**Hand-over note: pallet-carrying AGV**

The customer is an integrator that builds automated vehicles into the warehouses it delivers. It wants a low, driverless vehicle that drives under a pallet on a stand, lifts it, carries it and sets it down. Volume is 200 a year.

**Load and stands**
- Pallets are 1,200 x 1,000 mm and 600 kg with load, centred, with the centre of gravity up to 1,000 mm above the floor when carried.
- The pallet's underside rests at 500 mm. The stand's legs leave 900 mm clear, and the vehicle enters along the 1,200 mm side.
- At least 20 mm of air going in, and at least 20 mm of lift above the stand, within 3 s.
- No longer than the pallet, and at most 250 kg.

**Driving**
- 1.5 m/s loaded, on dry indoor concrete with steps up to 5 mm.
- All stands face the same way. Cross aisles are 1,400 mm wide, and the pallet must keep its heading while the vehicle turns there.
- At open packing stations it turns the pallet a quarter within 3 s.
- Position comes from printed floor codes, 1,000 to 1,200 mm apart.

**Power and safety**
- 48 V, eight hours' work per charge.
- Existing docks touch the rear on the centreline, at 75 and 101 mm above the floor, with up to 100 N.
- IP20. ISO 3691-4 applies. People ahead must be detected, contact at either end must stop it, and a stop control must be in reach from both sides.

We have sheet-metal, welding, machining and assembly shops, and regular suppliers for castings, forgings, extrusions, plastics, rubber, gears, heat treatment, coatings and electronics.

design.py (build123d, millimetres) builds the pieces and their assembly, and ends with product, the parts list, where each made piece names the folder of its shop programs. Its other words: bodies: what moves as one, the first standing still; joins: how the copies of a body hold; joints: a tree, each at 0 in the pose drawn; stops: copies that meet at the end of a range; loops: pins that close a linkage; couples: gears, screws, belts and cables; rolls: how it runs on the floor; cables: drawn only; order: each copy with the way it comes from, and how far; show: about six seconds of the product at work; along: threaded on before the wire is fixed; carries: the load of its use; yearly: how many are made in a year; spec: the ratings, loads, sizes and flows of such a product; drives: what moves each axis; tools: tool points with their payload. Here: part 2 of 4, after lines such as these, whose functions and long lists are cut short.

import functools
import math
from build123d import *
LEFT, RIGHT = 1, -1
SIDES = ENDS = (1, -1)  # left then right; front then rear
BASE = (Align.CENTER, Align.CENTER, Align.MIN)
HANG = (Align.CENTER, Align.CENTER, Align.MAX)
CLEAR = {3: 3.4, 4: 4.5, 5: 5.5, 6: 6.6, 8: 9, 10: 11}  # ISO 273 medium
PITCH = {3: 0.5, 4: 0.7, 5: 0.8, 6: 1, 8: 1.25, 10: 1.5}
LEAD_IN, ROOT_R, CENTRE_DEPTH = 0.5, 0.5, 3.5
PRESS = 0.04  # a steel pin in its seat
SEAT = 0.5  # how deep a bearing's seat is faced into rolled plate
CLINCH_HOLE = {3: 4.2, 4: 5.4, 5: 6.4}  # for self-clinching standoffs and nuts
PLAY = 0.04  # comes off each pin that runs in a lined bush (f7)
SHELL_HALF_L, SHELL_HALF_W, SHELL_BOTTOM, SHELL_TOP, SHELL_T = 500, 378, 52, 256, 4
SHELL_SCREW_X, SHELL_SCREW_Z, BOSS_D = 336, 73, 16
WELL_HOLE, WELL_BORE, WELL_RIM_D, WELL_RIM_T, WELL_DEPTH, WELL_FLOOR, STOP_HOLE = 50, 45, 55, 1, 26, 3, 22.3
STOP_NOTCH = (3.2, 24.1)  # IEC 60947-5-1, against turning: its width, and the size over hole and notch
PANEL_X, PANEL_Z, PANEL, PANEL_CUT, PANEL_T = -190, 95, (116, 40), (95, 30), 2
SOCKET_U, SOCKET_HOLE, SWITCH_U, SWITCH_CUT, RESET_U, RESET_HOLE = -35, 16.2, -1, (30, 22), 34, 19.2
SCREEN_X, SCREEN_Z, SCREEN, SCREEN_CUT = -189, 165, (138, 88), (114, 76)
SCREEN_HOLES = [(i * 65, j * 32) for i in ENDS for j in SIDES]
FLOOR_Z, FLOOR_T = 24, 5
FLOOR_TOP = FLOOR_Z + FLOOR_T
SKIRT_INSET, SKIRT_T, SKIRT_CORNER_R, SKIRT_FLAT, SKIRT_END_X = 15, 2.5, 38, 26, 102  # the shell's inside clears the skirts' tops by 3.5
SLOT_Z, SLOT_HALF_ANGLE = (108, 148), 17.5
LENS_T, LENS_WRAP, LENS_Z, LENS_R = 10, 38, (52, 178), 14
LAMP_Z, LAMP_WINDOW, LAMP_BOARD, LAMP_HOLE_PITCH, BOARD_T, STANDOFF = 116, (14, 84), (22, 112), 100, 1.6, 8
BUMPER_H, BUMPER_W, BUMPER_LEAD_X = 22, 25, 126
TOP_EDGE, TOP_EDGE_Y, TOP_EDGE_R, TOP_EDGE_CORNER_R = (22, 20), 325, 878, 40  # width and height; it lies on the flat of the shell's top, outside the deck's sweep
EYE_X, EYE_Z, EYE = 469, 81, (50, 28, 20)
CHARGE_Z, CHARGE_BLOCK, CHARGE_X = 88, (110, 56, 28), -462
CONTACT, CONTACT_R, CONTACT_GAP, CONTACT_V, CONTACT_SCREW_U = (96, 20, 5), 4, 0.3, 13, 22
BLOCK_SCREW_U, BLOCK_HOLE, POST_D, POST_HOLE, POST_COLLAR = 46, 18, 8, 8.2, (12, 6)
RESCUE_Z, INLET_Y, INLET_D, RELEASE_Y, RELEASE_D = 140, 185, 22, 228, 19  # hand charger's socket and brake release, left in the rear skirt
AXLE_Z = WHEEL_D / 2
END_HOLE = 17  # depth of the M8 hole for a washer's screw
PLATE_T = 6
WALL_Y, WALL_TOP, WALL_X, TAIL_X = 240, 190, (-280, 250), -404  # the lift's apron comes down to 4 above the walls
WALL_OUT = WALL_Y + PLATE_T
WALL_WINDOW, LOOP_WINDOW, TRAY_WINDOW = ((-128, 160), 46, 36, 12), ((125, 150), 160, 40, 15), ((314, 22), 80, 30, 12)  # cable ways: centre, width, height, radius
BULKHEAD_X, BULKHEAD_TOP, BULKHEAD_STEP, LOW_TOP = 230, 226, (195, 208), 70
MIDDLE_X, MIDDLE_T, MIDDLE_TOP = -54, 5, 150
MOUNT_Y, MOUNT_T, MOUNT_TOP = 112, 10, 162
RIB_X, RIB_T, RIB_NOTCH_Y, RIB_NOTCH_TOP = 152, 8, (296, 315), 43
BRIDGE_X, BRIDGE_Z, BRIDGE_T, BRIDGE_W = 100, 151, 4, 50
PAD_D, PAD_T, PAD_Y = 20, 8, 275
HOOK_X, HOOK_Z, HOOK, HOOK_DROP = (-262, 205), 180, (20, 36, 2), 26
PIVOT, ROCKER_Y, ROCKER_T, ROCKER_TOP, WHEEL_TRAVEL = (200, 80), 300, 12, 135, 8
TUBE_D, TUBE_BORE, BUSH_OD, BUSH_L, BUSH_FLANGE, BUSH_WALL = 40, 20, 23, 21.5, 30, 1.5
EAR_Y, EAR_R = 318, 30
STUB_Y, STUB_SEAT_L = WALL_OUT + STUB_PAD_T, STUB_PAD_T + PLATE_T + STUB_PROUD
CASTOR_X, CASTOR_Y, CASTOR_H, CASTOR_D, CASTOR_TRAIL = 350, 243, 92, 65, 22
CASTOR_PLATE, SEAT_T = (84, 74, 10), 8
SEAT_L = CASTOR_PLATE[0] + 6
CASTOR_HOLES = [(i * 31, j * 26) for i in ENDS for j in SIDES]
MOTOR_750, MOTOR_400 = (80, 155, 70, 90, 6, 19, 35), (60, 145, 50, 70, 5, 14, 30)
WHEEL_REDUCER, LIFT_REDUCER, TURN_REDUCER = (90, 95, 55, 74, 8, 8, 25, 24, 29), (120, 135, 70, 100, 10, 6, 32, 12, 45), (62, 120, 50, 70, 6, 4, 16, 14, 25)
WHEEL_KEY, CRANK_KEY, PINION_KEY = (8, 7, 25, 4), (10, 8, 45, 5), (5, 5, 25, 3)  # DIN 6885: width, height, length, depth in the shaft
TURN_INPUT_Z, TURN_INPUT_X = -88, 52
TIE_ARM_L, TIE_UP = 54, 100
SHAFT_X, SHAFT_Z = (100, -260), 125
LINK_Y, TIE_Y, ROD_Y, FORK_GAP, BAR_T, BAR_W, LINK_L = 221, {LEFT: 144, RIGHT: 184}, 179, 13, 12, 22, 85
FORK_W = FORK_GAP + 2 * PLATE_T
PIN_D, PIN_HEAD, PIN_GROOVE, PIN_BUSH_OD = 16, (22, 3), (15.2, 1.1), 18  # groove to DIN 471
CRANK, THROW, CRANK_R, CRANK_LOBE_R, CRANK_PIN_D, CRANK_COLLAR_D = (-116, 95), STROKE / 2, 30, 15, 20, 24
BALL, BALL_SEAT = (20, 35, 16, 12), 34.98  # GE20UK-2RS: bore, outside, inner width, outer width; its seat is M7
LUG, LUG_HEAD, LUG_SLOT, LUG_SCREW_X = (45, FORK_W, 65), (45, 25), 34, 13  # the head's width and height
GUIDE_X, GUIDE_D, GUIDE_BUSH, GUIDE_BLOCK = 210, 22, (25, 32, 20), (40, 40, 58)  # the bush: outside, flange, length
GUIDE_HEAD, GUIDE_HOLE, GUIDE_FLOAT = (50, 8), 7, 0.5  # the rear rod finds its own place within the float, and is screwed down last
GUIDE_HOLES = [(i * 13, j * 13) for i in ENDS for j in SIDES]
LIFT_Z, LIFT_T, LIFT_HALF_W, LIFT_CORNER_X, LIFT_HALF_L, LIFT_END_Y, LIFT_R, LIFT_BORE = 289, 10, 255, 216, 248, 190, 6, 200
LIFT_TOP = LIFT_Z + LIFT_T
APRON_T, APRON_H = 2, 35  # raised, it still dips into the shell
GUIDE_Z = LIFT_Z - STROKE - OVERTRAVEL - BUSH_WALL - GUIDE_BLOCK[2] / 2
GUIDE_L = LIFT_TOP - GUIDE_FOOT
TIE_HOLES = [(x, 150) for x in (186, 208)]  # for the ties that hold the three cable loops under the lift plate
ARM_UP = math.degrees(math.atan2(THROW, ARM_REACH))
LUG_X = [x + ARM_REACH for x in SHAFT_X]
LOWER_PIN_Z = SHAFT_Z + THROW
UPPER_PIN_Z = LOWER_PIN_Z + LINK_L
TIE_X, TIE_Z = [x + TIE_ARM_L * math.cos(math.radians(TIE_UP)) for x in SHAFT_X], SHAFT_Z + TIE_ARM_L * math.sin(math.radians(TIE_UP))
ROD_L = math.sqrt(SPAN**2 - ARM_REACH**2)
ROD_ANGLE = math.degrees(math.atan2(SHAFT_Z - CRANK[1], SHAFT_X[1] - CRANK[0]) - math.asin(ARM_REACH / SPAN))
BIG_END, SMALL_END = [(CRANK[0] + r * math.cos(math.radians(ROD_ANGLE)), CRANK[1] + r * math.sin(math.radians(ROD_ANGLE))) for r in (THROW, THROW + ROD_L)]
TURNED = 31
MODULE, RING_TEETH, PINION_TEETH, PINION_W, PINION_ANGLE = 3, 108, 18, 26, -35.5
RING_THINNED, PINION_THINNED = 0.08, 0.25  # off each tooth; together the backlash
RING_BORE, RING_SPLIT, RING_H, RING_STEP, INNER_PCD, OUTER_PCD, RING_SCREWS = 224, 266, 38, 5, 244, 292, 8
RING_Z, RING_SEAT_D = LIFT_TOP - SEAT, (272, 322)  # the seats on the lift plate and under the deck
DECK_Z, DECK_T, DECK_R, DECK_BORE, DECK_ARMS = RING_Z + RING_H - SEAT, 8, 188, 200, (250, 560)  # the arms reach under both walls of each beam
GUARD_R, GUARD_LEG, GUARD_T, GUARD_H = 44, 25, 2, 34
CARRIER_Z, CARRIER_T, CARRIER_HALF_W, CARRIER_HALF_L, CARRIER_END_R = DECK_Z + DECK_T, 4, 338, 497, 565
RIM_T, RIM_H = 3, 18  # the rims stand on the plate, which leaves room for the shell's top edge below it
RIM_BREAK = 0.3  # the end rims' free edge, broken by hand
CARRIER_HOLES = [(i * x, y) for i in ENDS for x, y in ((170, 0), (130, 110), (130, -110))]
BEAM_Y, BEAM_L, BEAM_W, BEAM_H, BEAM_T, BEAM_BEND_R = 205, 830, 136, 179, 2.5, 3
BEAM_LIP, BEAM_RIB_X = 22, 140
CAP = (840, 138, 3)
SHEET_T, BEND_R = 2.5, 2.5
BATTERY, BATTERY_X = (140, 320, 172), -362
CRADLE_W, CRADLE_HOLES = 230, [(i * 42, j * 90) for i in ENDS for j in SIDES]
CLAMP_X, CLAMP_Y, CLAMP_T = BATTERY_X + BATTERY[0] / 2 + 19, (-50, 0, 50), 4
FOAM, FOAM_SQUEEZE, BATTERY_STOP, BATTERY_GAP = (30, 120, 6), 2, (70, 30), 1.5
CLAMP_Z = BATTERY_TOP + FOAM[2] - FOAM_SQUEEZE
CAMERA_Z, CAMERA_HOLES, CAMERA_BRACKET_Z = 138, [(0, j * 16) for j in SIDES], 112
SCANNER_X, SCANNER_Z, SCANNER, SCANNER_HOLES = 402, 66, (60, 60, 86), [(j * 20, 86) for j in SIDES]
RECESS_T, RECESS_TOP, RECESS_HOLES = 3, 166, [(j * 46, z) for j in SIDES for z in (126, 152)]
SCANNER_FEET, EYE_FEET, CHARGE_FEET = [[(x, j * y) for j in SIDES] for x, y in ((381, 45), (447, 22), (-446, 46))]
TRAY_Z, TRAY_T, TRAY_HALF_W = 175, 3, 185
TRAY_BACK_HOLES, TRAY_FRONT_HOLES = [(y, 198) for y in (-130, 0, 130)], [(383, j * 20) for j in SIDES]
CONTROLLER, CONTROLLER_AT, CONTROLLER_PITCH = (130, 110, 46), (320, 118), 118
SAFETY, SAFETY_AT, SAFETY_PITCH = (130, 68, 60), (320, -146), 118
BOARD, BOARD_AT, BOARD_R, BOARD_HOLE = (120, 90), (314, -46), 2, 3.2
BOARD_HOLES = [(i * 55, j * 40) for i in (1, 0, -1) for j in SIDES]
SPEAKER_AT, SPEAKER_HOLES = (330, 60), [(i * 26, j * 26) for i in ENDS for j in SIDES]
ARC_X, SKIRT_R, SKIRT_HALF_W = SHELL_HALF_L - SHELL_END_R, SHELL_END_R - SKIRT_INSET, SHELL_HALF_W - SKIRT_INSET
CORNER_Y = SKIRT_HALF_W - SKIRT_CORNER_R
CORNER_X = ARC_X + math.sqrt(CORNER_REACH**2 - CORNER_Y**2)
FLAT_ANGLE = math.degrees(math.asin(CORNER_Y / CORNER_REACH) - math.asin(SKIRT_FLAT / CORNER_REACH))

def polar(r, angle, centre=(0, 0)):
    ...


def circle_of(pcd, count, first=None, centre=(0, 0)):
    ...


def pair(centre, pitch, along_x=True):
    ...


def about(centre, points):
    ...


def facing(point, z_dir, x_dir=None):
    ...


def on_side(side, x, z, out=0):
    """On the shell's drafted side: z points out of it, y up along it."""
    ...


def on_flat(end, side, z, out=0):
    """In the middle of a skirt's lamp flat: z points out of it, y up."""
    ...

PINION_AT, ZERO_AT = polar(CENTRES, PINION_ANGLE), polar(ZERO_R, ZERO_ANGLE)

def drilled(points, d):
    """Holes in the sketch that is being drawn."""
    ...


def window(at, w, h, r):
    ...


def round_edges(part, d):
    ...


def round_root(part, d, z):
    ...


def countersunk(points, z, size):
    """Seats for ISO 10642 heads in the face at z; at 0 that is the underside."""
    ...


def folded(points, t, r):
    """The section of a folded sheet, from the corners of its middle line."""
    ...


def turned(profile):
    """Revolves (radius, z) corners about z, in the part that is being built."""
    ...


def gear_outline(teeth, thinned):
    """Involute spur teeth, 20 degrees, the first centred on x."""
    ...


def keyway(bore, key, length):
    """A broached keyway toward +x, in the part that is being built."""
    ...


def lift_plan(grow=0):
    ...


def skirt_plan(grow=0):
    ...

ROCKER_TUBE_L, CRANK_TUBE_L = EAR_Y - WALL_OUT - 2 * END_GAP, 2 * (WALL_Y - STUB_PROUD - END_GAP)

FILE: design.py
def make_lift_lug():
    """Its head reaches toward +y into a notch of the apron, which places it."""
    with BuildPart() as lug:
        Box(*LUG, align=HANG)
        with Locations((0, -LUG[1] / 2, 0)):
            Box(LUG[0], *LUG_HEAD, align=(Align.CENTER, Align.MIN, Align.MAX))
        with Locations((0, 0, -LUG[2])):
            Box(LUG[0], FORK_GAP, LUG_SLOT, align=BASE, mode=Mode.SUBTRACT)
        with Locations((0, 0, UPPER_PIN_Z - LIFT_Z)):
            Cylinder(PIN_D / 2, LUG[1], rotation=(90, 0, 0), mode=Mode.SUBTRACT)
        chamfer([e for e in round_edges(lug, PIN_D) if abs(e.arc_center.Y) > FORK_GAP / 2 + 1], LEAD_IN)
        with Locations(*pair((0, 0), 2 * LUG_SCREW_X)):
            Hole(8 / 2, LUG[2] - LUG_SLOT)
    return lug.part


def make_guide_block():
    """Welded to a bulkhead; both are reamed in one set-up after that. One short bush lets the rod lean, so the links alone level the plate."""
    with BuildPart() as block:
        Box(*GUIDE_BLOCK)
        Hole(GUIDE_BUSH[0] / 2)
        chamfer([e for e in round_edges(block, GUIDE_BUSH[0]) if e.arc_center.Z > 0], 1)
    return block.part


def make_guide_rod():
    """Goes in from above, and hangs by its flange."""
    r, rim, top = (GUIDE_D - PLAY) / 2, GUIDE_HEAD[0] / 2, GUIDE_HEAD[1]
    with BuildPart() as rod:
        turned([(0, -GUIDE_L), (r - 1, -GUIDE_L), (r, 1 - GUIDE_L), (r, 0), (rim, 0), (rim, top - LEAD_IN), (rim - LEAD_IN, top), (0, top)])
        round_root(rod, 2 * r, 0)
        with Locations(*[(x, y, top) for x, y in GUIDE_HOLES]):
            Hole(GUIDE_HOLE / 2, top)
        with Locations(facing((0, 0, -GUIDE_L), (0, 0, -1))):
            Hole(8 / 2, END_HOLE)
    return rod.part


LUG_SCREWS = [p for x in LUG_X for j in SIDES for p in pair((x, j * LINK_Y), 2 * LUG_SCREW_X)]
GUIDE_SCREWS = [p for at in pair((0, 0), 2 * GUIDE_X) for p in about(at, GUIDE_HOLES)]
TURN_SCREWS = circle_of(TURN_REDUCER[3], TURN_REDUCER[5], None, PINION_AT)
DOWELS = circle_of(INNER_PCD, 2, 90)


def make_lift_plate():
    with BuildPart() as plate:
        with BuildSketch():
            add(lift_plan())
            drilled([(0, 0)], LIFT_BORE)
            drilled([PINION_AT], TURN_REDUCER[2])
            drilled([(GUIDE_X, 0)], GUIDE_D)
            drilled([(-GUIDE_X, 0)], GUIDE_D + 2 * GUIDE_FLOAT)
            drilled(GUIDE_SCREWS, 6)
            drilled(LUG_SCREWS, CLEAR[8])
            drilled(circle_of(INNER_PCD, RING_SCREWS), 8)
            drilled(DOWELS, 8 - PRESS / 2)
            drilled([ZERO_AT], 12)
            drilled(TIE_HOLES, 10)
        extrude(amount=LIFT_T)
        with Locations((0, 0, LIFT_T)):
            Hole(RING_SEAT_D[0] / 2, SEAT)
        chamfer([e for e in round_edges(plate, GUIDE_D) if e.arc_center.Z > 1], 2 * LEAD_IN)
        countersunk(TURN_SCREWS, LIFT_T, TURN_REDUCER[4])
    return plate.part


def make_apron_side():
    """With the two ends it closes the gap between the raised plate and the shell."""
    with BuildPart() as apron:
        with BuildSketch():
            Rectangle(2 * (LIFT_CORNER_X - APRON_T), APRON_H, align=(Align.CENTER, Align.MAX))
            with Locations(*[(x, 0) for x in LUG_X]):
                Rectangle(LUG[0] + 0.6, 2 * LUG_HEAD[1] + 0.6, mode=Mode.SUBTRACT)
        extrude(amount=APRON_T)
    return apron.part


def make_apron_end():
    half = [(LIFT_CORNER_X, LIFT_HALF_W - 1.25 * APRON_T), (LIFT_HALF_L - APRON_T / 2, LIFT_END_Y)]
    with BuildPart() as apron:
        extrude(folded([*half, *[(x, -y) for x, y in half[::-1]]], APRON_T, LIFT_R - APRON_T), APRON_H, dir=(0, 0, -1))
    return apron.part


# ---------------------------------------------------------------- turntable and carrier


def make_pinion():
    with BuildPart() as pinion:
        extrude(gear_outline(PINION_TEETH, PINION_THINNED), PINION_W, dir=(0, 0, 1))
        Hole(TURN_REDUCER[6] / 2)
        chamfer(round_edges(pinion, TURN_REDUCER[6]), LEAD_IN)
        keyway(TURN_REDUCER[6], PINION_KEY, PINION_W)
    return pinion.part


def make_pinion_guard():
    """Its legs point at the gear ring, along -x."""
    with BuildPart() as guard:
        with BuildSketch():
            Circle(GUARD_R + GUARD_T)
            Circle(GUARD_R, mode=Mode.SUBTRACT)
            split(bisect_by=Plane.YZ)
            with Locations(*[(-GUARD_LEG / 2, j * (GUARD_R + GUARD_T / 2)) for j in SIDES]):
                Rectangle(GUARD_LEG, GUARD_T)
        extrude(amount=GUARD_H)
    return guard.part


def make_deck():
    with BuildPart() as deck:
        with BuildSketch() as plan:
            Circle(DECK_R)
            RectangleRounded(*DECK_ARMS, 20)
            fillet([v for v in plan.vertices() if abs(math.hypot(v.X, v.Y) - DECK_R) < 1e-3 and abs(v.Y) > 1], 40)
            drilled([(0, 0)], DECK_BORE)
            drilled([*CARRIER_HOLES, ZERO_AT], 8)
        extrude(amount=DECK_T)
        Cylinder(RING_SEAT_D[1] / 2, SEAT, align=BASE, mode=Mode.SUBTRACT)
        countersunk(circle_of(OUTER_PCD, RING_SCREWS), DECK_T, 8)
    return deck.part


CARRIER_ARC_X = CARRIER_HALF_L - CARRIER_END_R
RIM_ANGLE = math.degrees(math.asin(CARRIER_HALF_W / CARRIER_END_R))
RIM_SIDE_L = 2 * (CARRIER_ARC_X + math.sqrt((CARRIER_END_R - RIM_T) ** 2 - CARRIER_HALF_W**2)) - 1


def make_carrier_plate():
    with BuildPart() as plate:
        with BuildSketch():
            Rectangle(2 * CARRIER_END_R, 2 * CARRIER_HALF_W)
            for i in ENDS:
                with Locations((i * CARRIER_ARC_X, 0)):
                    Circle(CARRIER_END_R, mode=Mode.INTERSECT)
            drilled(CARRIER_HOLES, CLEAR[8])
            drilled([ZERO_AT], 14)  # for the tip of the zero flag, inside a beam
            for j in SIDES:
                for x in (-2 * BEAM_RIB_X, 2 * BEAM_RIB_X):
                    window((x, j * BEAM_Y), 190, 90, 30)  # under the beams: vents them and saves weight
        extrude(amount=CARRIER_T)
    return plate.part


def make_carrier_end_rim():
    with BuildPart() as rim:
        with BuildSketch(Plane.XZ.rotated((0, 0, -RIM_ANGLE))):
            with Locations((CARRIER_END_R, 0)):
                Rectangle(RIM_T, RIM_H, align=Align.MAX)
        revolve(axis=Axis.Z, revolution_arc=2 * RIM_ANGLE)
        chamfer(rim.edges().filter_by(GeomType.CIRCLE).group_by(Axis.Z)[-1], RIM_BREAK)
    return rim.part


def make_carrier_side_rim():
    with BuildPart() as rim:
        Box(RIM_SIDE_L, RIM_H, RIM_T, align=BASE)
    return rim.part


def make_beam_side():
    y, z = (BEAM_W - BEAM_T) / 2, BEAM_H - BEAM_T / 2
    with BuildPart() as side:
        extrude(Plane.YZ * folded([(y, 0), (y, z), (BEAM_W / 2 - BEAM_LIP, z)], BEAM_T, BEAM_BEND_R), BEAM_L / 2, both=True)
    return side.part


def make_beam_rib():
    with BuildPart() as rib:
        with BuildSketch() as face:
            Rectangle(BEAM_W - 2 * BEAM_T, BEAM_H - BEAM_T, align=(Align.CENTER, Align.MIN))
            chamfer(face.vertices().group_by(Axis.Y)[-1], BEAM_BEND_R + 1)
            window((0, BEAM_H / 2), 76, 116, 30)
        extrude(amount=BEAM_T)
    return rib.part


def make_beam_end():
    with BuildPart() as end:
        with BuildSketch() as face:
            Rectangle(BEAM_W, BEAM_H, align=(Align.CENTER, Align.MIN))
            fillet(face.vertices().group_by(Axis.Y)[-1], BEAM_BEND_R + BEAM_T)
        extrude(amount=BEAM_T)
    return end.part


def make_beam_cap():
    with BuildPart() as cap:
        with BuildSketch():
            RectangleRounded(*CAP[:2], 3)
        extrude(amount=CAP[2])
    return cap.part


# ---------------------------------------------------------------- brackets and trays

MID = SHEET_T / 2


def holes_across(x, points, d):
    """Holes along x through an upright at x; the points are (y, z)."""
    with Locations(*[facing((x, y, z), (1, 0, 0)) for y, z in points]):
        Cylinder(d / 2, 4 * SHEET_T, mode=Mode.SUBTRACT)


def holes_down(z, points, d):
    with Locations(*[(x, y, z) for x, y in points]):
        Cylinder(d / 2, 4 * SHEET_T, mode=Mode.SUBTRACT)


def make_battery_cradle():
    x, foot = BATTERY[0] / 2 + MID + 1, MID
    with BuildPart() as cradle:
        top = CLAMP_Z - FLOOR_TOP - MID
        extrude(Plane.XZ * folded([(-x, 24), (-x, foot), (x, foot), (x, top), (x + 28, top)], SHEET_T, BEND_R), CRADLE_W / 2, both=True)
        holes_down(0, CRADLE_HOLES, CLEAR[5])
        holes_down(top, [(CLAMP_X - BATTERY_X, y) for y in CLAMP_Y], CLINCH_HOLE[5])
        with BuildSketch(Plane.YZ.offset(x)):
            with Locations(*[(j * 55, 88) for j in SIDES]):
                RectangleRounded(56, 120, 20)
        extrude(amount=SHEET_T, both=True, mode=Mode.SUBTRACT)
    return cradle.part


def make_battery_stop():
    """Stands on the floor at an end of the battery."""
    with BuildPart() as stop:
        with BuildSketch() as face:
            Rectangle(*BATTERY_STOP, align=(Align.CENTER, Align.MIN))
            fillet(face.vertices().group_by(Axis.Y)[-1], 6)
        extrude(amount=FLOOR_T)
    return stop.part


def make_battery_clamp():
    with BuildPart() as clamp:
        with BuildSketch():
            with Locations((-22, 0)):
                RectangleRounded(64, 130, 6)
            drilled([(0, y) for y in CLAMP_Y], CLEAR[5])
        extrude(amount=CLAMP_T)
    return clamp.part


def make_camera_bracket():
    x = MIDDLE_X + MIDDLE_T + MID
    with BuildPart() as bracket:
        extrude(Plane.XZ * folded([(x, CAMERA_BRACKET_Z - 12), (x, CAMERA_Z + MID), (26, CAMERA_Z + MID)], SHEET_T, BEND_R), 28, both=True)
        holes_across(x, pair((0, CAMERA_BRACKET_Z), 36), CLEAR[5])
        holes_down(CAMERA_Z, CAMERA_HOLES, CLEAR[4])
    return bracket.part


def make_scanner_bracket():
    x = SCANNER_X - MID
    with BuildPart() as bracket:
        extrude(Plane.XZ * folded([(x - 30, FLOOR_TOP + MID), (x, FLOOR_TOP + MID), (x, TRAY_Z - MID), (x - 28, TRAY_Z - MID)], SHEET_T, BEND_R), 56, both=True)
        with Locations(*[(x - 30, j * 56, TRAY_Z) for j in SIDES]):
            Box(2 * 40, 2 * 22, 2 * 12, mode=Mode.SUBTRACT)  # the driver passes here to the foot
        holes_down(FLOOR_TOP, SCANNER_FEET, CLEAR[5])
        holes_down(TRAY_Z, TRAY_FRONT_HOLES, CLINCH_HOLE[5])
        holes_across(x, SCANNER_HOLES, CLEAR[4])
        holes_across(x, RECESS_HOLES, CLINCH_HOLE[4])
    return bracket.part


def make_front_recess():
    """Black floor and back of the scanner's slot."""
    x, z = SCANNER_X + RECESS_T / 2, SLOT_Z[0] - RECESS_T / 2
    with BuildPart() as recess:
        extrude(Plane.XZ * folded([(x, RECESS_TOP), (x, z), (SHELL_HALF_L, z)], RECESS_T, RECESS_T), 290, both=True)
        extrude(skirt_plan(-SKIRT_T - 1), SHELL_TOP, dir=(0, 0, 1), mode=Mode.INTERSECT)
        with Locations((SCANNER_X + SCANNER[0] / 2, 0, SCANNER_Z)):
            Box(SCANNER[0] + 4, SCANNER[1] + 4, SCANNER[2] + 2, align=BASE, mode=Mode.SUBTRACT)
        holes_across(x, RECESS_HOLES, CLEAR[4])
    return recess.part


EYE_HOLES = pair((0, EYE_Z), 34)


def make_sensor_bracket():
    x = EYE_X - MID
    with BuildPart() as bracket:
        extrude(Plane.XZ * folded([(x - 28, FLOOR_TOP + MID), (x, FLOOR_TOP + MID), (x, EYE_Z + EYE[1] / 2)], SHEET_T, BEND_R), 32, both=True)
        holes_down(FLOOR_TOP, EYE_FEET, CLEAR[5])
        holes_across(x, EYE_HOLES, CLEAR[4])
    return bracket.part


CONTACT_SCREWS = [(i * CONTACT_SCREW_U, j * CONTACT_V) for j in SIDES for i in ENDS]


def make_charge_bracket():
    x = CHARGE_X + MID
    with BuildPart() as bracket:
        extrude(Plane.XZ * folded([(x + 23, FLOOR_TOP + MID), (x, FLOOR_TOP + MID), (x, CHARGE_Z + 36)], SHEET_T, BEND_R), 56, both=True)
        holes_down(FLOOR_TOP, CHARGE_FEET, CLEAR[5])
        holes_across(x, pair((0, CHARGE_Z), 2 * BLOCK_SCREW_U), CLEAR[5])
        with BuildSketch(Plane.YZ.offset(x)):
            with Locations((0, CHARGE_Z)):
                RectangleRounded(2 * CONTACT_SCREW_U + 24, 2 * CONTACT_V + 24, 6)  # keeps clear of the live nuts
        extrude(amount=SHEET_T, both=True, mode=Mode.SUBTRACT)
    return bracket.part


def make_charge_block():
    w, h, t = CHARGE_BLOCK
    with BuildPart() as block:
        with BuildSketch():
            RectangleRounded(w, h, CONTACT_R)
        extrude(amount=t)
        with BuildSketch(Plane.XY.offset(t)):
            with Locations(*pair((0, 0), 2 * CONTACT_V, False)):
                RectangleRounded(CONTACT[0] + 2 * CONTACT_GAP, CONTACT[1] + 2 * CONTACT_GAP, CONTACT_R + CONTACT_GAP)
        extrude(amount=1 - CONTACT[2], mode=Mode.SUBTRACT)
        with Locations(*CONTACT_SCREWS):
            Hole(POST_HOLE / 2)
        with Locations(*pair((0, 0), 2 * BLOCK_SCREW_U)):
            Cylinder(5 / 2, BLOCK_HOLE, align=BASE, mode=Mode.SUBTRACT)
    return block.part


def make_charge_contact():
    with BuildPart() as contact:
        with BuildSketch():
            RectangleRounded(*CONTACT[:2], CONTACT_R)
        extrude(amount=CONTACT[2])
        countersunk(pair((0, 0), 2 * CONTACT_SCREW_U), CONTACT[2], 5)
    return contact.part


POST_L = CHARGE_BLOCK[2] + 1 - CONTACT[2]


def make_contact_post():
    """Carries the charging current through the block, and the screw's force too, so that no plastic creeps in the joint."""
    r, rim, foot = POST_D / 2, POST_COLLAR[0] / 2, -POST_COLLAR[1]
    with BuildPart() as post:
        turned([(0, foot), (rim, foot), (rim, 0), (r, 0), (r, POST_L - 0.3), (r - 0.3, POST_L), (0, POST_L)])
        Hole(CLEAR[5] / 2)
    return post.part


TRAY_UNIT_HOLES = [*pair(CONTROLLER_AT, CONTROLLER_PITCH), *pair(SAFETY_AT, SAFETY_PITCH)]


def make_control_tray():
    x = BULKHEAD_X + PLATE_T + TRAY_T / 2
    with BuildPart() as tray:
        extrude(Plane.XZ * folded([(x, 208), (x, TRAY_Z + TRAY_T / 2), (SCANNER_X - 6, TRAY_Z + TRAY_T / 2)], TRAY_T, TRAY_T), TRAY_HALF_W, both=True)
        holes_across(x, TRAY_BACK_HOLES, CLEAR[5])
        holes_down(TRAY_Z, TRAY_FRONT_HOLES, CLEAR[5])
        holes_down(TRAY_Z, TRAY_UNIT_HOLES, CLINCH_HOLE[4])
        holes_down(TRAY_Z, about(BOARD_AT, BOARD_HOLES), CLINCH_HOLE[3])
        with BuildSketch(Plane.XY.offset(TRAY_Z)):
            with Locations(TRAY_WINDOW[0]):
                RectangleRounded(*TRAY_WINDOW[1:])
        extrude(amount=TRAY_T, mode=Mode.SUBTRACT)
    return tray.part


# ---------------------------------------------------------------- bought: fasteners and bearings

HEADS = {  # head diameter, height, key
    "ISO4762": {4: (7, 4, 3), 5: (8.5, 5, 4), 6: (10, 6, 5), 8: (13, 8, 6)},
    "ISO7380": {3: (5.7, 1.65, 2), 4: (7.6, 2.2, 2.5), 5: (9.5, 2.75, 3), 6: (10.5, 3.3, 4), 8: (14, 4.4, 5)},
    "ISO10642": {5: (11.2, 3.1, 3), 6: (13.44, 3.72, 4), 8: (17.92, 4.96, 5), 10: (22.4, 6.2, 6)},
}


@functools.cache
def make_screw(name):
    standard, size = name.split(" M")
    d, length = map(int, size.split("x"))
    head, high, key = HEADS[standard][d]
    r, tip, sunk = d / 2, 0.4 * PITCH[d], standard == "ISO10642"
    with BuildPart() as screw:
        with BuildSketch(Plane.XZ):
            with BuildLine():
                if sunk:
                    Polyline((0, 0), (0, -length), (r - tip, -length), (r, tip - length), (r, -high), (head / 2, 0), close=True)
                else:
                    crown = (head / 2 - 0.1 * d, high) if standard == "ISO4762" else (0.7 * key, high)
                    rim = (head / 2, high - 0.1 * d) if standard == "ISO4762" else (head / 2, 0.15 * high)
                    Polyline(crown, (0, high), (0, -length), (r - tip, -length), (r, tip - length), (r, 0), (head / 2, 0), rim)
                    Line(rim, crown) if standard == "ISO4762" else RadiusArc(rim, crown, -0.6 * head)
            make_face()
        revolve(axis=Axis.Z)
        with BuildSketch(Plane.XY.offset(0 if sunk else high)):
            RegularPolygon(key / 2, 6, major_radius=False)
        extrude(amount=-0.6 * high, mode=Mode.SUBTRACT)
    return screw.part


def make_set_screw():
    with BuildPart() as screw:
        Cylinder(4, 10, align=HANG)
        chamfer(screw.edges().sort_by(Axis.Z)[0], 0.6)
        with BuildSketch():
            RegularPolygon(2, 6, major_radius=False)
        extrude(amount=-3.9, mode=Mode.SUBTRACT)
    return screw.part


def make_nut(d, flats, high):
    with BuildPart() as nut:
        with BuildSketch():
            RegularPolygon(flats / 2, 6, major_radius=False)
            drilled([(0, 0)], d)
        extrude(amount=high)
    return nut.part


def make_lock_nut(d, flats, high, collar):
    with BuildPart() as nut:
        with BuildSketch():
            RegularPolygon(flats / 2, 6, major_radius=False)
        extrude(amount=high)
        Cylinder(0.46 * flats, high + collar, align=BASE)
        Hole(d / 2)
    return nut.part


def make_clinch_nut(d, outside):
    with BuildPart() as nut:
        Cylinder(outside / 2, 2, align=BASE)
        Cylinder(CLINCH_HOLE[d] / 2, 0.9, align=HANG)
        Hole(d / 2)
    return nut.part


def make_edge_trim(way, t):
    """A rubber channel, pushed on all round a cable way in a plate t thick."""
    (w, h, r), wall, leg = way[1:], 1.5, 4
    with BuildPart() as trim:
        with BuildSketch(Plane.XY.offset(-wall)):
            RectangleRounded(w + 2 * leg, h + 2 * leg, r + leg)
            RectangleRounded(w - 2 * wall, h - 2 * wall, r - wall, mode=Mode.SUBTRACT)
        extrude(amount=t + 2 * wall)
        with BuildSketch():
            Rectangle(2 * w, 2 * h)
            RectangleRounded(w, h, r, mode=Mode.SUBTRACT)
        extrude(amount=t, mode=Mode.SUBTRACT)
    return trim.part


def make_foam():
    with BuildPart() as pad:
        Box(*FOAM, align=HANG)
    return pad.part


def make_ring(bore, outside, high):
    with BuildPart() as ring:
        Cylinder(outside / 2, high, align=BASE)
        Hole(bore / 2)
    return ring.part


def make_dowel():
    with BuildPart() as dowel:
        Cylinder(4, 20, align=BASE)
        chamfer(dowel.edges().filter_by(GeomType.CIRCLE), 0.6)
    return dowel.part


def make_diamond_pin():
    """Relieved toward the round dowel, so that the distance between the two may stray."""
    with BuildPart() as pin:
        Cylinder(4, LIFT_T - 1, align=BASE)
        chamfer(pin.edges().filter_by(GeomType.CIRCLE).sort_by(Axis.Z)[0], 0.6)
        with BuildSketch(Plane.XY.offset(LIFT_T - 1)):
            Circle(7.98 / 2)  # g6
            Polygon((5.8, 0), (0, 3.3), (-5.8, 0), (0, -3.3), align=None, mode=Mode.INTERSECT)
        extrude(amount=11)
        chamfer(pin.edges().group_by(Axis.Z)[-1], 0.6)
    return pin.part


def make_buffer():
    with BuildPart() as pad:
        Cylinder(PAD_D / 2, PAD_T, align=HANG)
        fillet(pad.edges().sort_by(Axis.Z)[0], 2)
    return pad.part


def make_flanged_bush(bore, outside, flange, length):
    with BuildPart() as bush:
        inner = BUSH_WALL - length
        turned([(bore / 2, inner), (outside / 2 - 0.3, inner), (outside / 2, inner + 0.8), (outside / 2, 0), (flange / 2, 0), (flange / 2, BUSH_WALL), (bore / 2, BUSH_WALL)])
    return bush.part


def make_circlip():
    inner, across = PIN_GROOVE[0] / 2, 3.35
    with BuildPart() as ring:
        with BuildSketch():
            with Locations((0, 0.44)):
                Circle(inner + 1.76)
            with Locations((-across, -0.6 * inner), (across, -0.6 * inner)):
                Rectangle(3.4, inner + 3.7, align=(Align.CENTER, Align.MAX))
            Circle(inner + 3.7, mode=Mode.INTERSECT)
            Circle(inner, mode=Mode.SUBTRACT)
            Rectangle(3.3, 2 * inner, align=(Align.CENTER, Align.MAX), mode=Mode.SUBTRACT)
            drilled([(-across, -9), (across, -9)], 1.7)
        extrude(amount=1)
    return ring.part


def key_plan(key):
    """Form A. The crank's and the pinion's are form AB, square at the shaft's end, and bear over more of their length."""
    with BuildSketch(mode=Mode.PRIVATE) as plan:
        SlotOverall(key[2], key[0])
        if key in (CRANK_KEY, PINION_KEY):
            Rectangle(key[2] / 2, key[0], align=(Align.MIN, Align.CENTER))
    return plan.sketch


def key_shape(key, shaft, middle):
    """As it lies in a shaft along z, on the +x side."""
    with BuildPart(mode=Mode.PRIVATE) as bar:
        with BuildSketch(Plane.YZ.offset(shaft / 2 - key[3])):
            add(Pos(0, middle) * Rot(0, 0, 90) * key_plan(key))
        extrude(amount=key[1])
    return bar.part


def make_key(key):
    with BuildPart() as bar:
        extrude(key_plan(key), key[1])
        chamfer(bar.faces().sort_by(Axis.Z)[0].edges() + bar.faces().sort_by(Axis.Z)[-1].edges(), 0.3)
    return bar.part


def key_place(key, reducer):
    return facing((reducer[6] / 2 - key[3], 0, reducer[7] + reducer[8] / 2), (1, 0, 0), (0, 0, 1))


def make_ball_ring():
    with BuildPart() as ball:
        Sphere(14.5)
        Box(BALL[1], BALL[1], BALL[2], mode=Mode.INTERSECT)
        Hole(BALL[0] / 2)
    return ball.part


def make_ball_race():
    with BuildPart() as race:
        Cylinder(BALL[1] / 2, BALL[3])
        Sphere(14.53, mode=Mode.SUBTRACT)
    return race.part


RACE_Z, RACE_R = RING_H / 2, 5
RING_COUNTERBORE = 12


def make_slewing_inner_ring():
    with BuildPart() as ring:
        r, top = RING_SPLIT / 2 - 0.3, RING_H - RING_STEP
        turned([(RING_BORE / 2, 0), (r, 0), (r, RACE_Z - RACE_R), (r + RACE_R, RACE_Z), (r, RACE_Z + RACE_R), (r, top), (RING_BORE / 2, top)])
        with Locations(*[(x, y, top) for x, y in circle_of(INNER_PCD, RING_SCREWS)]):
            CounterBoreHole(CLEAR[8] / 2, 7, RING_COUNTERBORE)
        with Locations(*DOWELS):
            Cylinder(4.02, 14, align=BASE, mode=Mode.SUBTRACT)
    return ring.part


def make_slewing_gear_ring():
    with BuildPart() as ring:
        extrude(Pos(0, 0, RING_STEP) * gear_outline(RING_TEETH, RING_THINNED), PINION_W, dir=(0, 0, 1))
        with Locations((0, 0, RING_H)):
            Cylinder(MODULE * (RING_TEETH / 2 - 1.5), RING_H - RING_STEP, align=HANG)
        r = RING_SPLIT / 2 - 0.2
        with BuildSketch(Plane.XZ):
            Polygon((0, 0), (r, 0), (r, RACE_Z - RACE_R), (r + RACE_R, RACE_Z), (r, RACE_Z + RACE_R), (r, RING_H), (0, RING_H), align=None)
        revolve(axis=Axis.Z, mode=Mode.SUBTRACT)
        with Locations(*[(x, y, RING_H) for x, y in circle_of(OUTER_PCD, RING_SCREWS)]):
            Hole(4, 24)
    return ring.part


def make_castor_plate():
    with BuildPart() as plate:
        with BuildSketch():
            RectangleRounded(*CASTOR_PLATE[:2], 8)
            drilled(CASTOR_HOLES, 8)
        extrude(amount=-CASTOR_PLATE[2])
        with BuildSketch(Plane.XZ):
            Polygon((0, -2), (20.05, -2), (20.05, -6.05), (12.05, -6.05), (12.05, -CASTOR_PLATE[2]), (0, -CASTOR_PLATE[2]), align=None)
        revolve(axis=Axis.Z, mode=Mode.SUBTRACT)
    return plate.part


CASTOR_AXLE = (-CASTOR_TRAIL, CASTOR_D / 2 - CASTOR_H)


def make_castor_fork():
    under = -CASTOR_PLATE[2] - 0.05
    with BuildPart() as fork:
        turned([(0, -2.05), (20, -2.05), (20, -6), (12, -6), (12, under), (34, under), (34, -22), (0, -22)])
        with BuildSketch(Plane.XZ):
            Polygon((22, -22), (-32, -22), (CASTOR_AXLE[0] - 13, CASTOR_AXLE[1]), polar(13, -35, CASTOR_AXLE), align=None)
            with Locations(CASTOR_AXLE):
                Circle(13)
            drilled([CASTOR_AXLE], 12.1)
        extrude(amount=7.8, both=True)
    return fork.part


def make_castor_wheels():
    with BuildPart() as wheels:
        with Locations((0, 0, -20), (0, 0, 20)):
            Cylinder(CASTOR_D / 2, 24)
        fillet(round_edges(wheels, CASTOR_D), 3)
        Cylinder(6, 66)
    return wheels.part


# ---------------------------------------------------------------- bought: servo motors and reducers

FLANGE_T, ADAPTER_T, PLUG = 10, 22, (14, 22, 22)
MOTOR_KEYS = {MOTOR_750: (6, 6, 25, 3.5), MOTOR_400: (5, 5, 20, 3)}


def motor_plugs(motor):
    """Along the motor: the plug for windings and brake, the plug for the encoder."""
    return (-0.5 * motor[1], 16 - motor[1])


def rotor_shape(motor, gap=0):
    flange, length, _, _, _, shaft, out = motor
    r, drum = shaft / 2 + gap, 0.28 * flange + 5 * gap
    return [(0, 12 - length - gap), (r, 12 - length - gap), (r, -0.55 * length - gap), (drum, -0.55 * length - gap), (drum, -20 + gap), (r, -20 + gap), (r, out), (0, out)]


def make_motor(motor):
    """Stator, then the spring-applied brake, then the encoder under its cap."""
    flange, length, pilot, pcd, screw, shaft, _ = motor
    corner = pcd / 2 * math.sqrt(0.5) - screw - 0.5
    with BuildPart() as case:
        with BuildSketch():
            RectangleRounded(flange, flange, 6)
            drilled(circle_of(pcd, 4), CLEAR[screw])
        extrude(amount=-FLANGE_T)
        Cylinder(pilot / 2, 3, align=BASE)
        for z0, z1, less in ((FLANGE_T, 0.6 * length, 0), (0.6 * length, 0.6 * length + 2, 3), (0.6 * length + 2, length - 32, 0), (length - 32, length, 0)):
            with BuildSketch(Plane.XY.offset(-z0)):
                if z1 == length:
                    RectangleRounded(flange, 2 * corner, 8)
                else:
                    RectangleRounded(flange - less, 2 * corner - less, 3)
                    RectangleRounded(2 * corner - less, flange - less, 3)
            extrude(amount=z0 - z1)
        with Locations(*[(flange / 2 + PLUG[0] / 2, 0, z) for z in motor_plugs(motor)]):
            Box(*PLUG)
        with BuildSketch(Plane.XZ):
            Polygon(*rotor_shape(motor, 0.05), align=None)
        revolve(axis=Axis.Z, mode=Mode.SUBTRACT)
    return case.part


def make_rotor(motor):
    with BuildPart() as rotor:
        turned(rotor_shape(motor))
        add(key_shape(MOTOR_KEYS[motor], motor[5], motor[6] - 2 - MOTOR_KEYS[motor][2] / 2))
    return rotor.part


def input_shape(motor, reach, gap=0):
    hub = motor[5] / 2 + 7 + gap
    return [(0, 6 - gap), (hub, 6 - gap), (hub, motor[6] + 4 + gap), (6 + gap, motor[6] + 4 + gap), (6 + gap, reach), (0, reach)]


def output_shape(reducer, gap=0):
    body, _, _, _, _, _, shaft, shoulder, out = reducer
    neck, carrier, back = shaft / 2 + 3 + gap, 0.3 * body + gap, -0.45 * reducer[1] - gap
    nose = [(neck, shoulder), (shaft / 2, shoulder), (shaft / 2, shoulder + out - 1), (shaft / 2 - 1, shoulder + out), (0, shoulder + out)]
    return [(0, back), (carrier, back), (carrier, -26 + gap), (neck, -26 + gap), *nose]


def input_place(reducer):
    """The motor's flange, in the reducer's coordinates."""
    return facing((TURN_INPUT_X, 0, TURN_INPUT_Z), (-1, 0, 0), (0, 0, 1)) if reducer == TURN_REDUCER else Pos(0, 0, -reducer[1])


def input_reach(reducer):
    return TURN_INPUT_X + 7 if reducer == TURN_REDUCER else 0.55 * reducer[1] - 0.3


def make_reducer(reducer, motor):
    body, length, pilot, pcd, screw, screws, shaft, _, _ = reducer
    with BuildPart() as case:
        if reducer == TURN_REDUCER:
            with BuildSketch():
                RectangleRounded(body, body, 5)
            extrude(amount=-2 * screw - 4)
            Cylinder(body / 2 - 1, length - body, align=HANG)
            with BuildSketch(Plane.XY.offset(-length)):
                RectangleRounded(body, body, 5)
            extrude(amount=body + 2)
        else:
            Cylinder(body / 2, length - ADAPTER_T, align=HANG)
            chamfer(round_edges(case, body), 2)
        Cylinder(pilot / 2 - 0.01, 9, align=BASE)
        chamfer(case.edges().sort_by(Axis.Z)[-1], 1)
        with Locations(*circle_of(pcd, screws)):
            Cylinder(screw / 2, 2 * screw + 2, align=HANG, mode=Mode.SUBTRACT)
        with BuildSketch(Plane(input_place(reducer))):
            RectangleRounded(motor[0], motor[0], 6)
        extrude(amount=ADAPTER_T + 1)
        with Locations(input_place(reducer)):
            Cylinder(motor[2] / 2 + 0.02, 4, align=BASE, mode=Mode.SUBTRACT)
            Cylinder(motor[5] / 2 + 5, 8, align=BASE, mode=Mode.SUBTRACT)
            with Locations(*circle_of(motor[3], 4)):
                Cylinder(motor[4] / 2, 14, align=BASE, mode=Mode.SUBTRACT)
        with BuildPart(mode=Mode.PRIVATE) as room:
            turned(input_shape(motor, input_reach(reducer) + 0.3, 0.05))
        add(input_place(reducer) * room.part, mode=Mode.SUBTRACT)
        with BuildPart(mode=Mode.PRIVATE) as room:
            turned(output_shape(reducer, 0.05))
            if reducer == TURN_REDUCER:
                Cylinder(6.05, -TURN_INPUT_Z - 6, align=HANG)
        add(room.part, mode=Mode.SUBTRACT)
    return case.part


def make_reducer_input(reducer, motor):
    with BuildPart() as sun:
        turned(input_shape(motor, input_reach(reducer)))
        Cylinder(motor[5] / 2, motor[6] + 0.5, align=BASE, mode=Mode.SUBTRACT)
        keyway(motor[5], MOTOR_KEYS[motor], motor[6] + 0.5)
    return sun.part


def make_reducer_output(reducer, key, tap=0):
    with BuildPart() as output:
        turned(output_shape(reducer))
        if reducer == TURN_REDUCER:
            Cylinder(6, -TURN_INPUT_Z - 6.3, align=HANG)
        add(key_shape(key, reducer[6], reducer[7] + reducer[8] / 2), mode=Mode.SUBTRACT)
        if tap:
            with Locations((0, 0, reducer[7] + reducer[8])):
                Hole(tap / 2, 2.5 * tap)
    return output.part


# ---------------------------------------------------------------- bought: electrics

EAR_T, SOCKET = 3, (16, 10, 14)


def make_unit(size, pitch, sockets=(), fins=0, studs=(), fuses=(), barriers=()):
    """A case on a base plate with two screw ears. Keyed plugs stand on its +y side at these (x, z); stud terminals, fuses and barriers on top at these (x, y)."""
    length, wide, high = size
    with BuildPart() as unit:
        with BuildSketch():
            RectangleRounded(length, wide, 3)
            drilled(pair((0, 0), pitch), CLEAR[4])
        extrude(amount=EAR_T)
        with BuildSketch():
            RectangleRounded(pitch - 12, wide, 3)
        extrude(amount=high)
        if fins:
            with Locations((0, 0, high)):
                with GridLocations((pitch - 24) / fins, 0, fins, 1):
                    Box(5, wide, 6, align=HANG, mode=Mode.SUBTRACT)
        for x, z in sockets:
            with Locations((x, wide / 2 + SOCKET[1] / 2, z)):
                Box(*SOCKET)
        for x, y in studs:
            with Locations((x, y, high)):
                Cylinder(5.5, STUD_H, align=BASE)
        for x, y in fuses:
            with Locations((x, y, high)):
                Box(5, 19, STUD_H, align=BASE)  # blade fuse
        for x, y in barriers:
            with Locations((x, y, high)):
                Box(pitch - 18, 3, STUD_H, align=BASE)
    return unit.part


STUD_H = 8
CONTACTOR, CONTACTOR_STUDS, COIL_SOCKET = (80, 44, 44), [(-15, 0), (15, 0)], (0, 36)
FUSE, FUSE_STUDS, FUSE_TAP = (80, 22, 22), [(-21, 0), (4, 0), (21, 0)], (14, 12)
BUS, BUS_PLUS, BUS_MINUS, BUS_BARRIER = (96, 80, 10), (0, 3), [(x, -27) for x in (-20, 0, 20)], (0, -12)

BUS_SOCKETS, BUS_FUSES = [[(x, v) for x in (-27, -9, 9, 27)] for v in (7, 28)]  # a two-pole socket and a fuse for each drive
DRIVE_SOCKETS = [(x, 17) for x in (-50, -30, -10, 10, 30, 50)]  # supply, motor and brake, encoder, safety, CAN in, CAN out
CONTROLLER_SOCKETS = [(x, 11) for x in (-42, -21, 0, 21, 42)] + [(x, 31) for x in (-39, -13, 13, 39)]
SAFETY_SOCKETS = [(x, z) for z in (11, 30) for x in (-39, -13, 13, 39)] + [(x, 49) for x in (-42, -21, 0, 21, 42)]
CONVERTER_SOCKETS = [(x, 17) for x in (-30, 0, 30)]  # 24 V out, 48 V plus, 48 V minus
BATTERY_PLUG, BATTERY_PLUG_AT = (64, 40, 22), (-12, 112)  # power and remote switch on the right, CAN and charger inlet on the left


def make_battery():
    x, y, z = BATTERY
    with BuildPart() as pack:
        with BuildSketch():
            RectangleRounded(x, y, 6)
        extrude(amount=z)
        chamfer(pack.edges().group_by(Axis.Z)[0], 2)
        Box(x - 36, y, 4, align=BASE, mode=Mode.SUBTRACT)  # it stands on two runners
        with BuildSketch(Plane.YZ.offset(-16)):
            with Locations((0, z)):
                RectangleRounded(130, 64, 14)
                RectangleRounded(110, 46, 6, mode=Mode.SUBTRACT)
                Rectangle(140, 40, align=(Align.CENTER, Align.MAX), mode=Mode.SUBTRACT)
        extrude(amount=16)  # handle
        with Locations(*[(BATTERY_PLUG_AT[0], j * BATTERY_PLUG_AT[1], z) for j in SIDES]):
            Box(*BATTERY_PLUG, align=BASE)
    return pack.part


def make_floor_camera():
    with BuildPart() as camera:
        with BuildSketch():
            RectangleRounded(46, 46, 5)
        extrude(amount=-36)
        turned([(0, -36), (14, -36), (14, -44), (30, -44), (30, -58), (15, -58), (12, -52), (0, -52)])  # lens and ring light
        with Locations((27, 0, -16)):
            Box(8, 16, 14)
        with Locations(*CAMERA_HOLES):
            Hole(2, 8)
    return camera.part


def make_scanner():
    x, y, z = SCANNER
    with BuildPart() as scanner:
        with BuildSketch():
            RectangleRounded(x, y, 5)
        extrude(amount=44)
        turned([(0, 44), (28, 44), (25, z - 8), (27, z - 8), (27, z - 2), (25, z), (0, z)])
        with Locations((-8, 0, 0)):
            Box(20, 24, 16, align=HANG)
        with Locations(*[facing((-x / 2, u, v - SCANNER_Z), (-1, 0, 0)) for u, v in SCANNER_HOLES]):
            Hole(2, 8)
    return scanner.part


def make_obstacle_sensor():
    with BuildPart() as sensor:
        with BuildSketch():
            RectangleRounded(*EYE[:2], 3)
        extrude(amount=EYE[2])
        with Locations(*[(x, 0, EYE[2]) for x in (-13, 13)]):
            Hole(7.5, 1.5)
        with Locations(*[(u, 0) for u, _ in EYE_HOLES]):
            Cylinder(2, 8, align=BASE, mode=Mode.SUBTRACT)
        with Locations((0, -EYE[1] / 2, 6)):
            Cylinder(4, 12, rotation=(90, 0, 0))  # plug
    return sensor.part


SWITCH_L = 50


def make_proximity_switch():
    with BuildPart() as switch:
        turned([(0, 0), (5.5, 0), (6, -0.5), (6, 8 - SWITCH_L), (4.5, 8 - SWITCH_L), (4.5, -SWITCH_L), (0, -SWITCH_L)])
    return switch.part


def make_speaker():
    with BuildPart() as speaker:
        with BuildSketch():
            RectangleRounded(62, 62, 5)
            drilled(SPEAKER_HOLES, CLEAR[4])
        extrude(amount=6)
        turned([(0, 6), (28, 6), (18, 18), (18, 30), (0, 30)])
        Cone(25, 8, 10, align=BASE, mode=Mode.SUBTRACT)
    return speaker.part


def make_bumper():
    with BuildPart() as bumper:
        with BuildSketch():
            add(skirt_plan(BUMPER_W))
        extrude(amount=BUMPER_H)
        fillet(bumper.edges().group_by(Axis.Z)[0] + bumper.edges().group_by(Axis.Z)[-1], 8)
        extrude(skirt_plan(), BUMPER_H, dir=(0, 0, 1), mode=Mode.SUBTRACT)
        split(bisect_by=Plane.YZ.offset(SKIRT_END_X))
    return bumper.part


def top_edge_plan(inset=0):
    with BuildSketch(mode=Mode.PRIVATE) as plan:
        Rectangle(2 * SHELL_HALF_L, 2 * (TOP_EDGE_Y - inset))
        for i in ENDS:
            with Locations((i * ARC_X, 0)):
                Circle(TOP_EDGE_R - inset, mode=Mode.INTERSECT)
        fillet([v for v in plan.vertices() if abs(v.Y) > 1], TOP_EDGE_CORNER_R - inset)
    return plan.sketch


def make_top_edge():
    """Stops the lift when a hand lies between shell and carrier."""
    with BuildPart() as edge:
        extrude(top_edge_plan(), TOP_EDGE[1], dir=(0, 0, 1))
        extrude(top_edge_plan(TOP_EDGE[0]), TOP_EDGE[1], dir=(0, 0, 1), mode=Mode.SUBTRACT)
        fillet(edge.edges().group_by(Axis.Z)[-1], 4)
    return edge.part


def make_cable_lug():
    with BuildPart() as lug:
        with BuildSketch():
            with Locations((10, 0)):
                SlotOverall(31, 11)
            drilled([(0, 0)], 5.3)
        extrude(amount=1)
        with Locations((20, 0, 4)):
            Cylinder(4, 16, rotation=(0, 90, 0))
    return lug.part


STOP_D, STOP_COLLAR, STOP_HEAD, STOP_RISE, STOP_TRAVEL, STOP_NUT = 22, (29.5, 11), (40, 14), 39, 5, (29, 6)
STOP_NECK, STOP_DEEP, STOP_BLOCK, STOP_PANEL = 13, 47, (10, 38), 2


def make_stop_body():
    with BuildPart() as body:
        Cylinder(STOP_COLLAR[0] / 2, STOP_COLLAR[1], align=BASE)
        fillet(body.edges().group_by(Axis.Z)[-1], 1.2)
        Cylinder(STOP_D / 2, STOP_NECK, align=HANG)
        Box(STOP_NOTCH[0] - 0.2, STOP_NOTCH[1] - STOP_HOLE / 2 - 0.2, STOP_PANEL, align=(Align.CENTER, Align.MAX, Align.MAX))  # the nose in the well's notch
        with Locations((0, 0, STOP_COLLAR[1])):
            Cylinder(0.41 * STOP_D + 0.15, 2 * STOP_TRAVEL + 2, mode=Mode.SUBTRACT)  # the head's stem slides here
    return body.part


def make_stop_head():
    with BuildPart() as head:
        with Locations((0, 0, STOP_RISE)):
            Cylinder(STOP_HEAD[0] / 2, STOP_HEAD[1], align=HANG)
        fillet(head.edges().filter_by(GeomType.CIRCLE), 1.5)
        with PolarLocations(STOP_HEAD[0] / 2 + 1.2, 18):
            Cylinder(2, STOP_RISE, align=BASE, mode=Mode.SUBTRACT)  # flutes for the fingers
        with Locations((0, 0, STOP_COLLAR[1] - 0.8)):
            Cylinder(0.41 * STOP_D, STOP_RISE - STOP_COLLAR[1] - 2, align=BASE)
        with BuildSketch(Plane.XY.offset(STOP_RISE)):  # arrows that show the way to turn
            for a in (0, 120, 240):
                SlotArc(CenterArc((0, 0), 7.6, a, 60), 1.4)
                with Locations(Location((*polar(7.6, a), 0), (0, 0, a + 30))):
                    RegularPolygon(2.8, 3)
        extrude(amount=-0.7, mode=Mode.SUBTRACT)
    return head.part


def make_stop_nut():
    with BuildPart() as nut:
        with Locations((0, 0, -STOP_PANEL)):
            Cylinder(STOP_NUT[0] / 2, STOP_NUT[1], align=HANG)
            with PolarLocations(STOP_NUT[0] / 2, 12):
                Cylinder(1.45, STOP_NUT[1], align=HANG, mode=Mode.SUBTRACT)
        Hole(STOP_D / 2)
    return nut.part


def make_stop_contacts():
    wide, long = STOP_BLOCK
    with BuildPart() as contacts:
        with BuildSketch(Plane.XY.offset(-STOP_NECK)):
            RectangleRounded(STOP_COLLAR[0], STOP_COLLAR[0], 2)
        extrude(amount=-6)
        with Locations(*[(x, y, -STOP_DEEP) for x, y in pair((0, 0), wide)]):
            Box(wide - 0.3, long, STOP_DEEP - STOP_NECK - 6, align=BASE)
            with Locations(*[(0, j * long / 2, 8) for j in SIDES]):
                Box(4.5, 12, 4.5, mode=Mode.SUBTRACT)  # the wire goes in at the block's end
            with Locations(*pair((0, 0), long - 10, False)):
                Cylinder(3.25, 6, mode=Mode.SUBTRACT)
                with Locations((0, 0, 1)):
                    Cylinder(2.75, 2.4, align=BASE)  # terminal screw, sunk
                    Box(5.5, 1, 1.6, mode=Mode.SUBTRACT)
    return contacts.part


def make_panel_part(bezel, proud, thread, deep, sunk=0):
    """A round button, socket or aerial: a head in front of the panel, a threaded body behind."""
    with BuildPart() as part:
        turned([(0, -deep), (thread / 2, -deep), (thread / 2, 0), (bezel / 2, 0), (bezel / 2, proud - 1), (bezel / 2 - 1, proud), (0, proud)])
        if sunk:
            with Locations((0, 0, proud)):
                Hole(bezel / 2 - 4, sunk)
    return part.part


def make_key_switch():
    with BuildPart() as switch:
        add(make_panel_part(22, 4, RELEASE_D, 24))
        with Locations((0, 0, 4)):
            Box(2, 8, 16, align=HANG, mode=Mode.SUBTRACT)  # the key goes in here
    return switch.part


def make_main_switch():
    w, h = SWITCH_CUT
    with BuildPart() as switch:
        Box(w + 3, h + 3, 2, align=BASE)
        Box(w - 0.3, h - 0.3, 26, align=HANG)
        with BuildSketch(Plane.XZ):
            Polygon((-12, 2), (12, 2), (12, 7), (0, 3.5), (-12, 3), align=None)  # rocker
        extrude(amount=9, both=True)
        with BuildSketch(Plane.XZ):
            for i in ENDS:
                Polygon(*[(i * x, z) for x, z in ((w / 2 - 1, -PANEL_T), (w / 2 + 0.5, -PANEL_T), (w / 2 - 1, -12))][::i], align=None)  # barbs
        extrude(amount=4, both=True)
    return switch.part


SCREEN_T, SCREEN_DEPTH, GLASS = 7, 28, (112, 64)


def make_screen():
    with BuildPart() as screen:
        with BuildSketch():
            RectangleRounded(*SCREEN, 4)
        extrude(amount=SCREEN_T)
        chamfer(screen.edges().group_by(Axis.Z)[-1], 1.5)
        with BuildSketch():
            RectangleRounded(SCREEN_CUT[0] - 1, SCREEN_CUT[1] - 1, 4)
        extrude(amount=-SCREEN_DEPTH)
        with Locations((0, 0, SCREEN_T)):
            Box(*GLASS, 2.5, align=HANG, mode=Mode.SUBTRACT)
        with Locations(*SCREEN_HOLES):
            Cylinder(1.5, 5.5, align=BASE, mode=Mode.SUBTRACT)
    return screen.part


def make_screen_glass():
    with BuildPart() as glass:
        Box(*GLASS, 1.5, align=BASE)
    return glass.part


# ---------------------------------------------------------------- where the copies stand: left before right, front before rear


def upright(side, y, t):
    """A flat piece drawn in (x, z), from y outward."""
    return Plane.XZ.location * Pos(0, 0, -y - t if side == LEFT else y)


def across(end, x, t):
    """A flat piece drawn in (y, z), from x outward."""
    return Plane.YZ.location * Pos(0, 0, x if end == 1 else -x - t)


def outward(side, x, y, z):
    return facing((x, side * y, z), (0, side, 0), (-side, 0, 0))


def forward(x, y, z, end=1):
    return facing((x, y, z), (end, 0, 0), (0, end, 0))


def slanted(x, y, z, angle):
    return facing((x, y, z), (0, -1, 0), (math.cos(math.radians(angle)), 0, math.sin(math.radians(angle))))


def on(places, points, z):
    """Screws and the like in the holes of each of these pieces."""
    return [at * Pos(u, v, z) for at in places for u, v in points]


def under(places, points, z):
    return [at * Rot(180, 0, 0) for at in on(places, points, z)]


HERE, MIDDLE = [Location()], [(0, 0)]
HALF_TURN = {1: Location(), -1: Rot(0, 0, 180)}
CORNERS = [(end, side) for end in ENDS for side in SIDES]

WALLS = [upright(s, WALL_Y, PLATE_T) for s in SIDES]
GUIDE_RIBS = [Pos(BULKHEAD_X, 0, WALL_TOP - RIB_T / 2) * Rot(turn, 0, 0) for turn in (0, 180)]
EARS = [upright(s, EAR_Y, PLATE_T) for s in SIDES]
BOSSES = [on_side(s, e * SHELL_SCREW_X, SHELL_SCREW_Z, -SHELL_T) for s in SIDES for e in ENDS]
CASTORS = [Pos(e * CASTOR_X, s * CASTOR_Y, CASTOR_H) for e, s in CORNERS]
SEATS = [at * HALF_TURN[s] for at, (_, s) in zip(CASTORS, CORNERS)]
CASTOR_RIBS = [Pos(0, s * CASTOR_Y, 0) * across(1, SEAT_L / 2 - CASTOR_X, PLATE_T) for s in SIDES]
BRIDGES = [Pos(0, s * WALL_OUT, 0) * HALF_TURN[s] for s in SIDES]
HOOKS = [Pos(x, s * WALL_OUT, HOOK_Z) * HALF_TURN[s] for s in SIDES for x in HOOK_X]
BUFFERS = [Pos(0, s * PAD_Y, FLOOR_TOP) * Rot(180, 0, 0) for s in SIDES] + [Pos(0, s * PAD_Y, BRIDGE_Z) for s in SIDES]
LAMPS = [on_flat(e, s, LAMP_Z) for e, s in CORNERS]
LENSES = {hand: [facing((e * CORNER_X, e * hand * CORNER_Y, LENS_Z[0]), (0, 0, 1), (*polar(e, hand * FLAT_ANGLE), 0)) for e in ENDS] for hand in SIDES}
LAMP_HOLES = pair((0, 0), LAMP_HOLE_PITCH, False)

WHEEL_AXES = [facing((0, s * ROCKER_Y, AXLE_Z), (0, s, 0), (0, 0, 1)) for s in SIDES]
WHEELS = on(WHEEL_AXES, MIDDLE, WHEEL_REDUCER[7])
ROCKER_TUBES = [outward(s, PIVOT[0], (WALL_OUT + EAR_Y) / 2, PIVOT[1]) for s in SIDES]
ROCKER_PINS = [outward(s, PIVOT[0], EAR_Y + PLATE_T, PIVOT[1]) for s in SIDES]
CRANK_TUBES = [outward(LEFT, x, 0, SHAFT_Z) for x in SHAFT_X]
STUB_AXLES = [outward(s, x, STUB_Y, SHAFT_Z) for s in SIDES for x in SHAFT_X]
TUBE_BUSHES = [at * Rot(turn, 0, 0) * Pos(0, 0, length / 2) for tubes, length in ((ROCKER_TUBES, ROCKER_TUBE_L), (CRANK_TUBES, CRANK_TUBE_L)) for at in tubes for turn in (0, 180)]

LIFT_AXIS = facing((CRANK[0], MOUNT_Y, CRANK[1]), (0, 1, 0), (1, 0, 0))
CRANK_AXIS = facing((CRANK[0], MOUNT_Y, CRANK[1]), (0, 1, 0), (-math.cos(math.radians(ROD_ANGLE)), 0, -math.sin(math.radians(ROD_ANGLE))))
CRANK_AT = CRANK_AXIS * Pos(0, 0, LIFT_REDUCER[7])
TURN_AXIS = Pos(*PINION_AT, LIFT_Z) * Rot(0, 0, 90)
PINION_AXIS = Pos(*PINION_AT, LIFT_Z) * Rot(0, 0, PINION_ANGLE + 180 + 180 / PINION_TEETH - (TURNED - PINION_ANGLE) * RING_TEETH / PINION_TEETH)
MOTORS_750 = [*[at * input_place(WHEEL_REDUCER) for at in WHEEL_AXES], LIFT_AXIS * input_place(LIFT_REDUCER) * Rot(0, 0, -90)]
MOTOR_400_AT = TURN_AXIS * input_place(TURN_REDUCER)

CHEEK = (FORK_GAP + PLATE_T) / 2
ROD_ARM_UP = math.degrees(math.atan2(SMALL_END[1] - SHAFT_Z, SMALL_END[0] - SHAFT_X[1]))


def fork(x, y, angle):
    """Its inner cheek, then its outer."""
    return [slanted(x, y + math.copysign(CHEEK, y) * i, SHAFT_Z, angle) for i in (-1, 1)]


ARMS = [at for x in SHAFT_X for s in SIDES for at in fork(x, s * LINK_Y, ARM_UP)] + fork(SHAFT_X[1], ROD_Y, ROD_ARM_UP)
TIE_ARMS = [at for x in SHAFT_X for s in SIDES for at in fork(x, s * TIE_Y[s], TIE_UP)]
LINKS = [slanted(x, s * LINK_Y, LOWER_PIN_Z, 90) for x in LUG_X for s in SIDES]
TIE_RODS = [slanted(TIE_X[1], s * TIE_Y[s], TIE_Z, 0) for s in SIDES]
ROD_AT = slanted(BIG_END[0], ROD_Y, BIG_END[1], ROD_ANGLE)
EYE_BUSHES = [*on(LINKS, [(0, 0), (LINK_L, 0)], -BAR_T / 2), *on(TIE_RODS, [(0, 0), (SHAFT_X[0] - SHAFT_X[1], 0)], -BAR_T / 2), *on([ROD_AT], [(ROD_L, 0)], -BAR_T / 2)]
LOWER_PINS, UPPER_PINS = [[outward(s, x, LINK_Y + FORK_W / 2, z) for x in LUG_X for s in SIDES] for z in (LOWER_PIN_Z, UPPER_PIN_Z)]
TIE_PINS = [outward(-s, x, FORK_W / 2 - TIE_Y[s], TIE_Z) for x in TIE_X for s in SIDES]
PINS = [*LOWER_PINS, *TIE_PINS, *UPPER_PINS, outward(RIGHT, SMALL_END[0], FORK_W / 2 - ROD_Y, SMALL_END[1])]
GUIDES, GUIDE_TOPS = [on(HERE, pair((0, 0), 2 * GUIDE_X), z) for z in (GUIDE_Z, LIFT_TOP)]
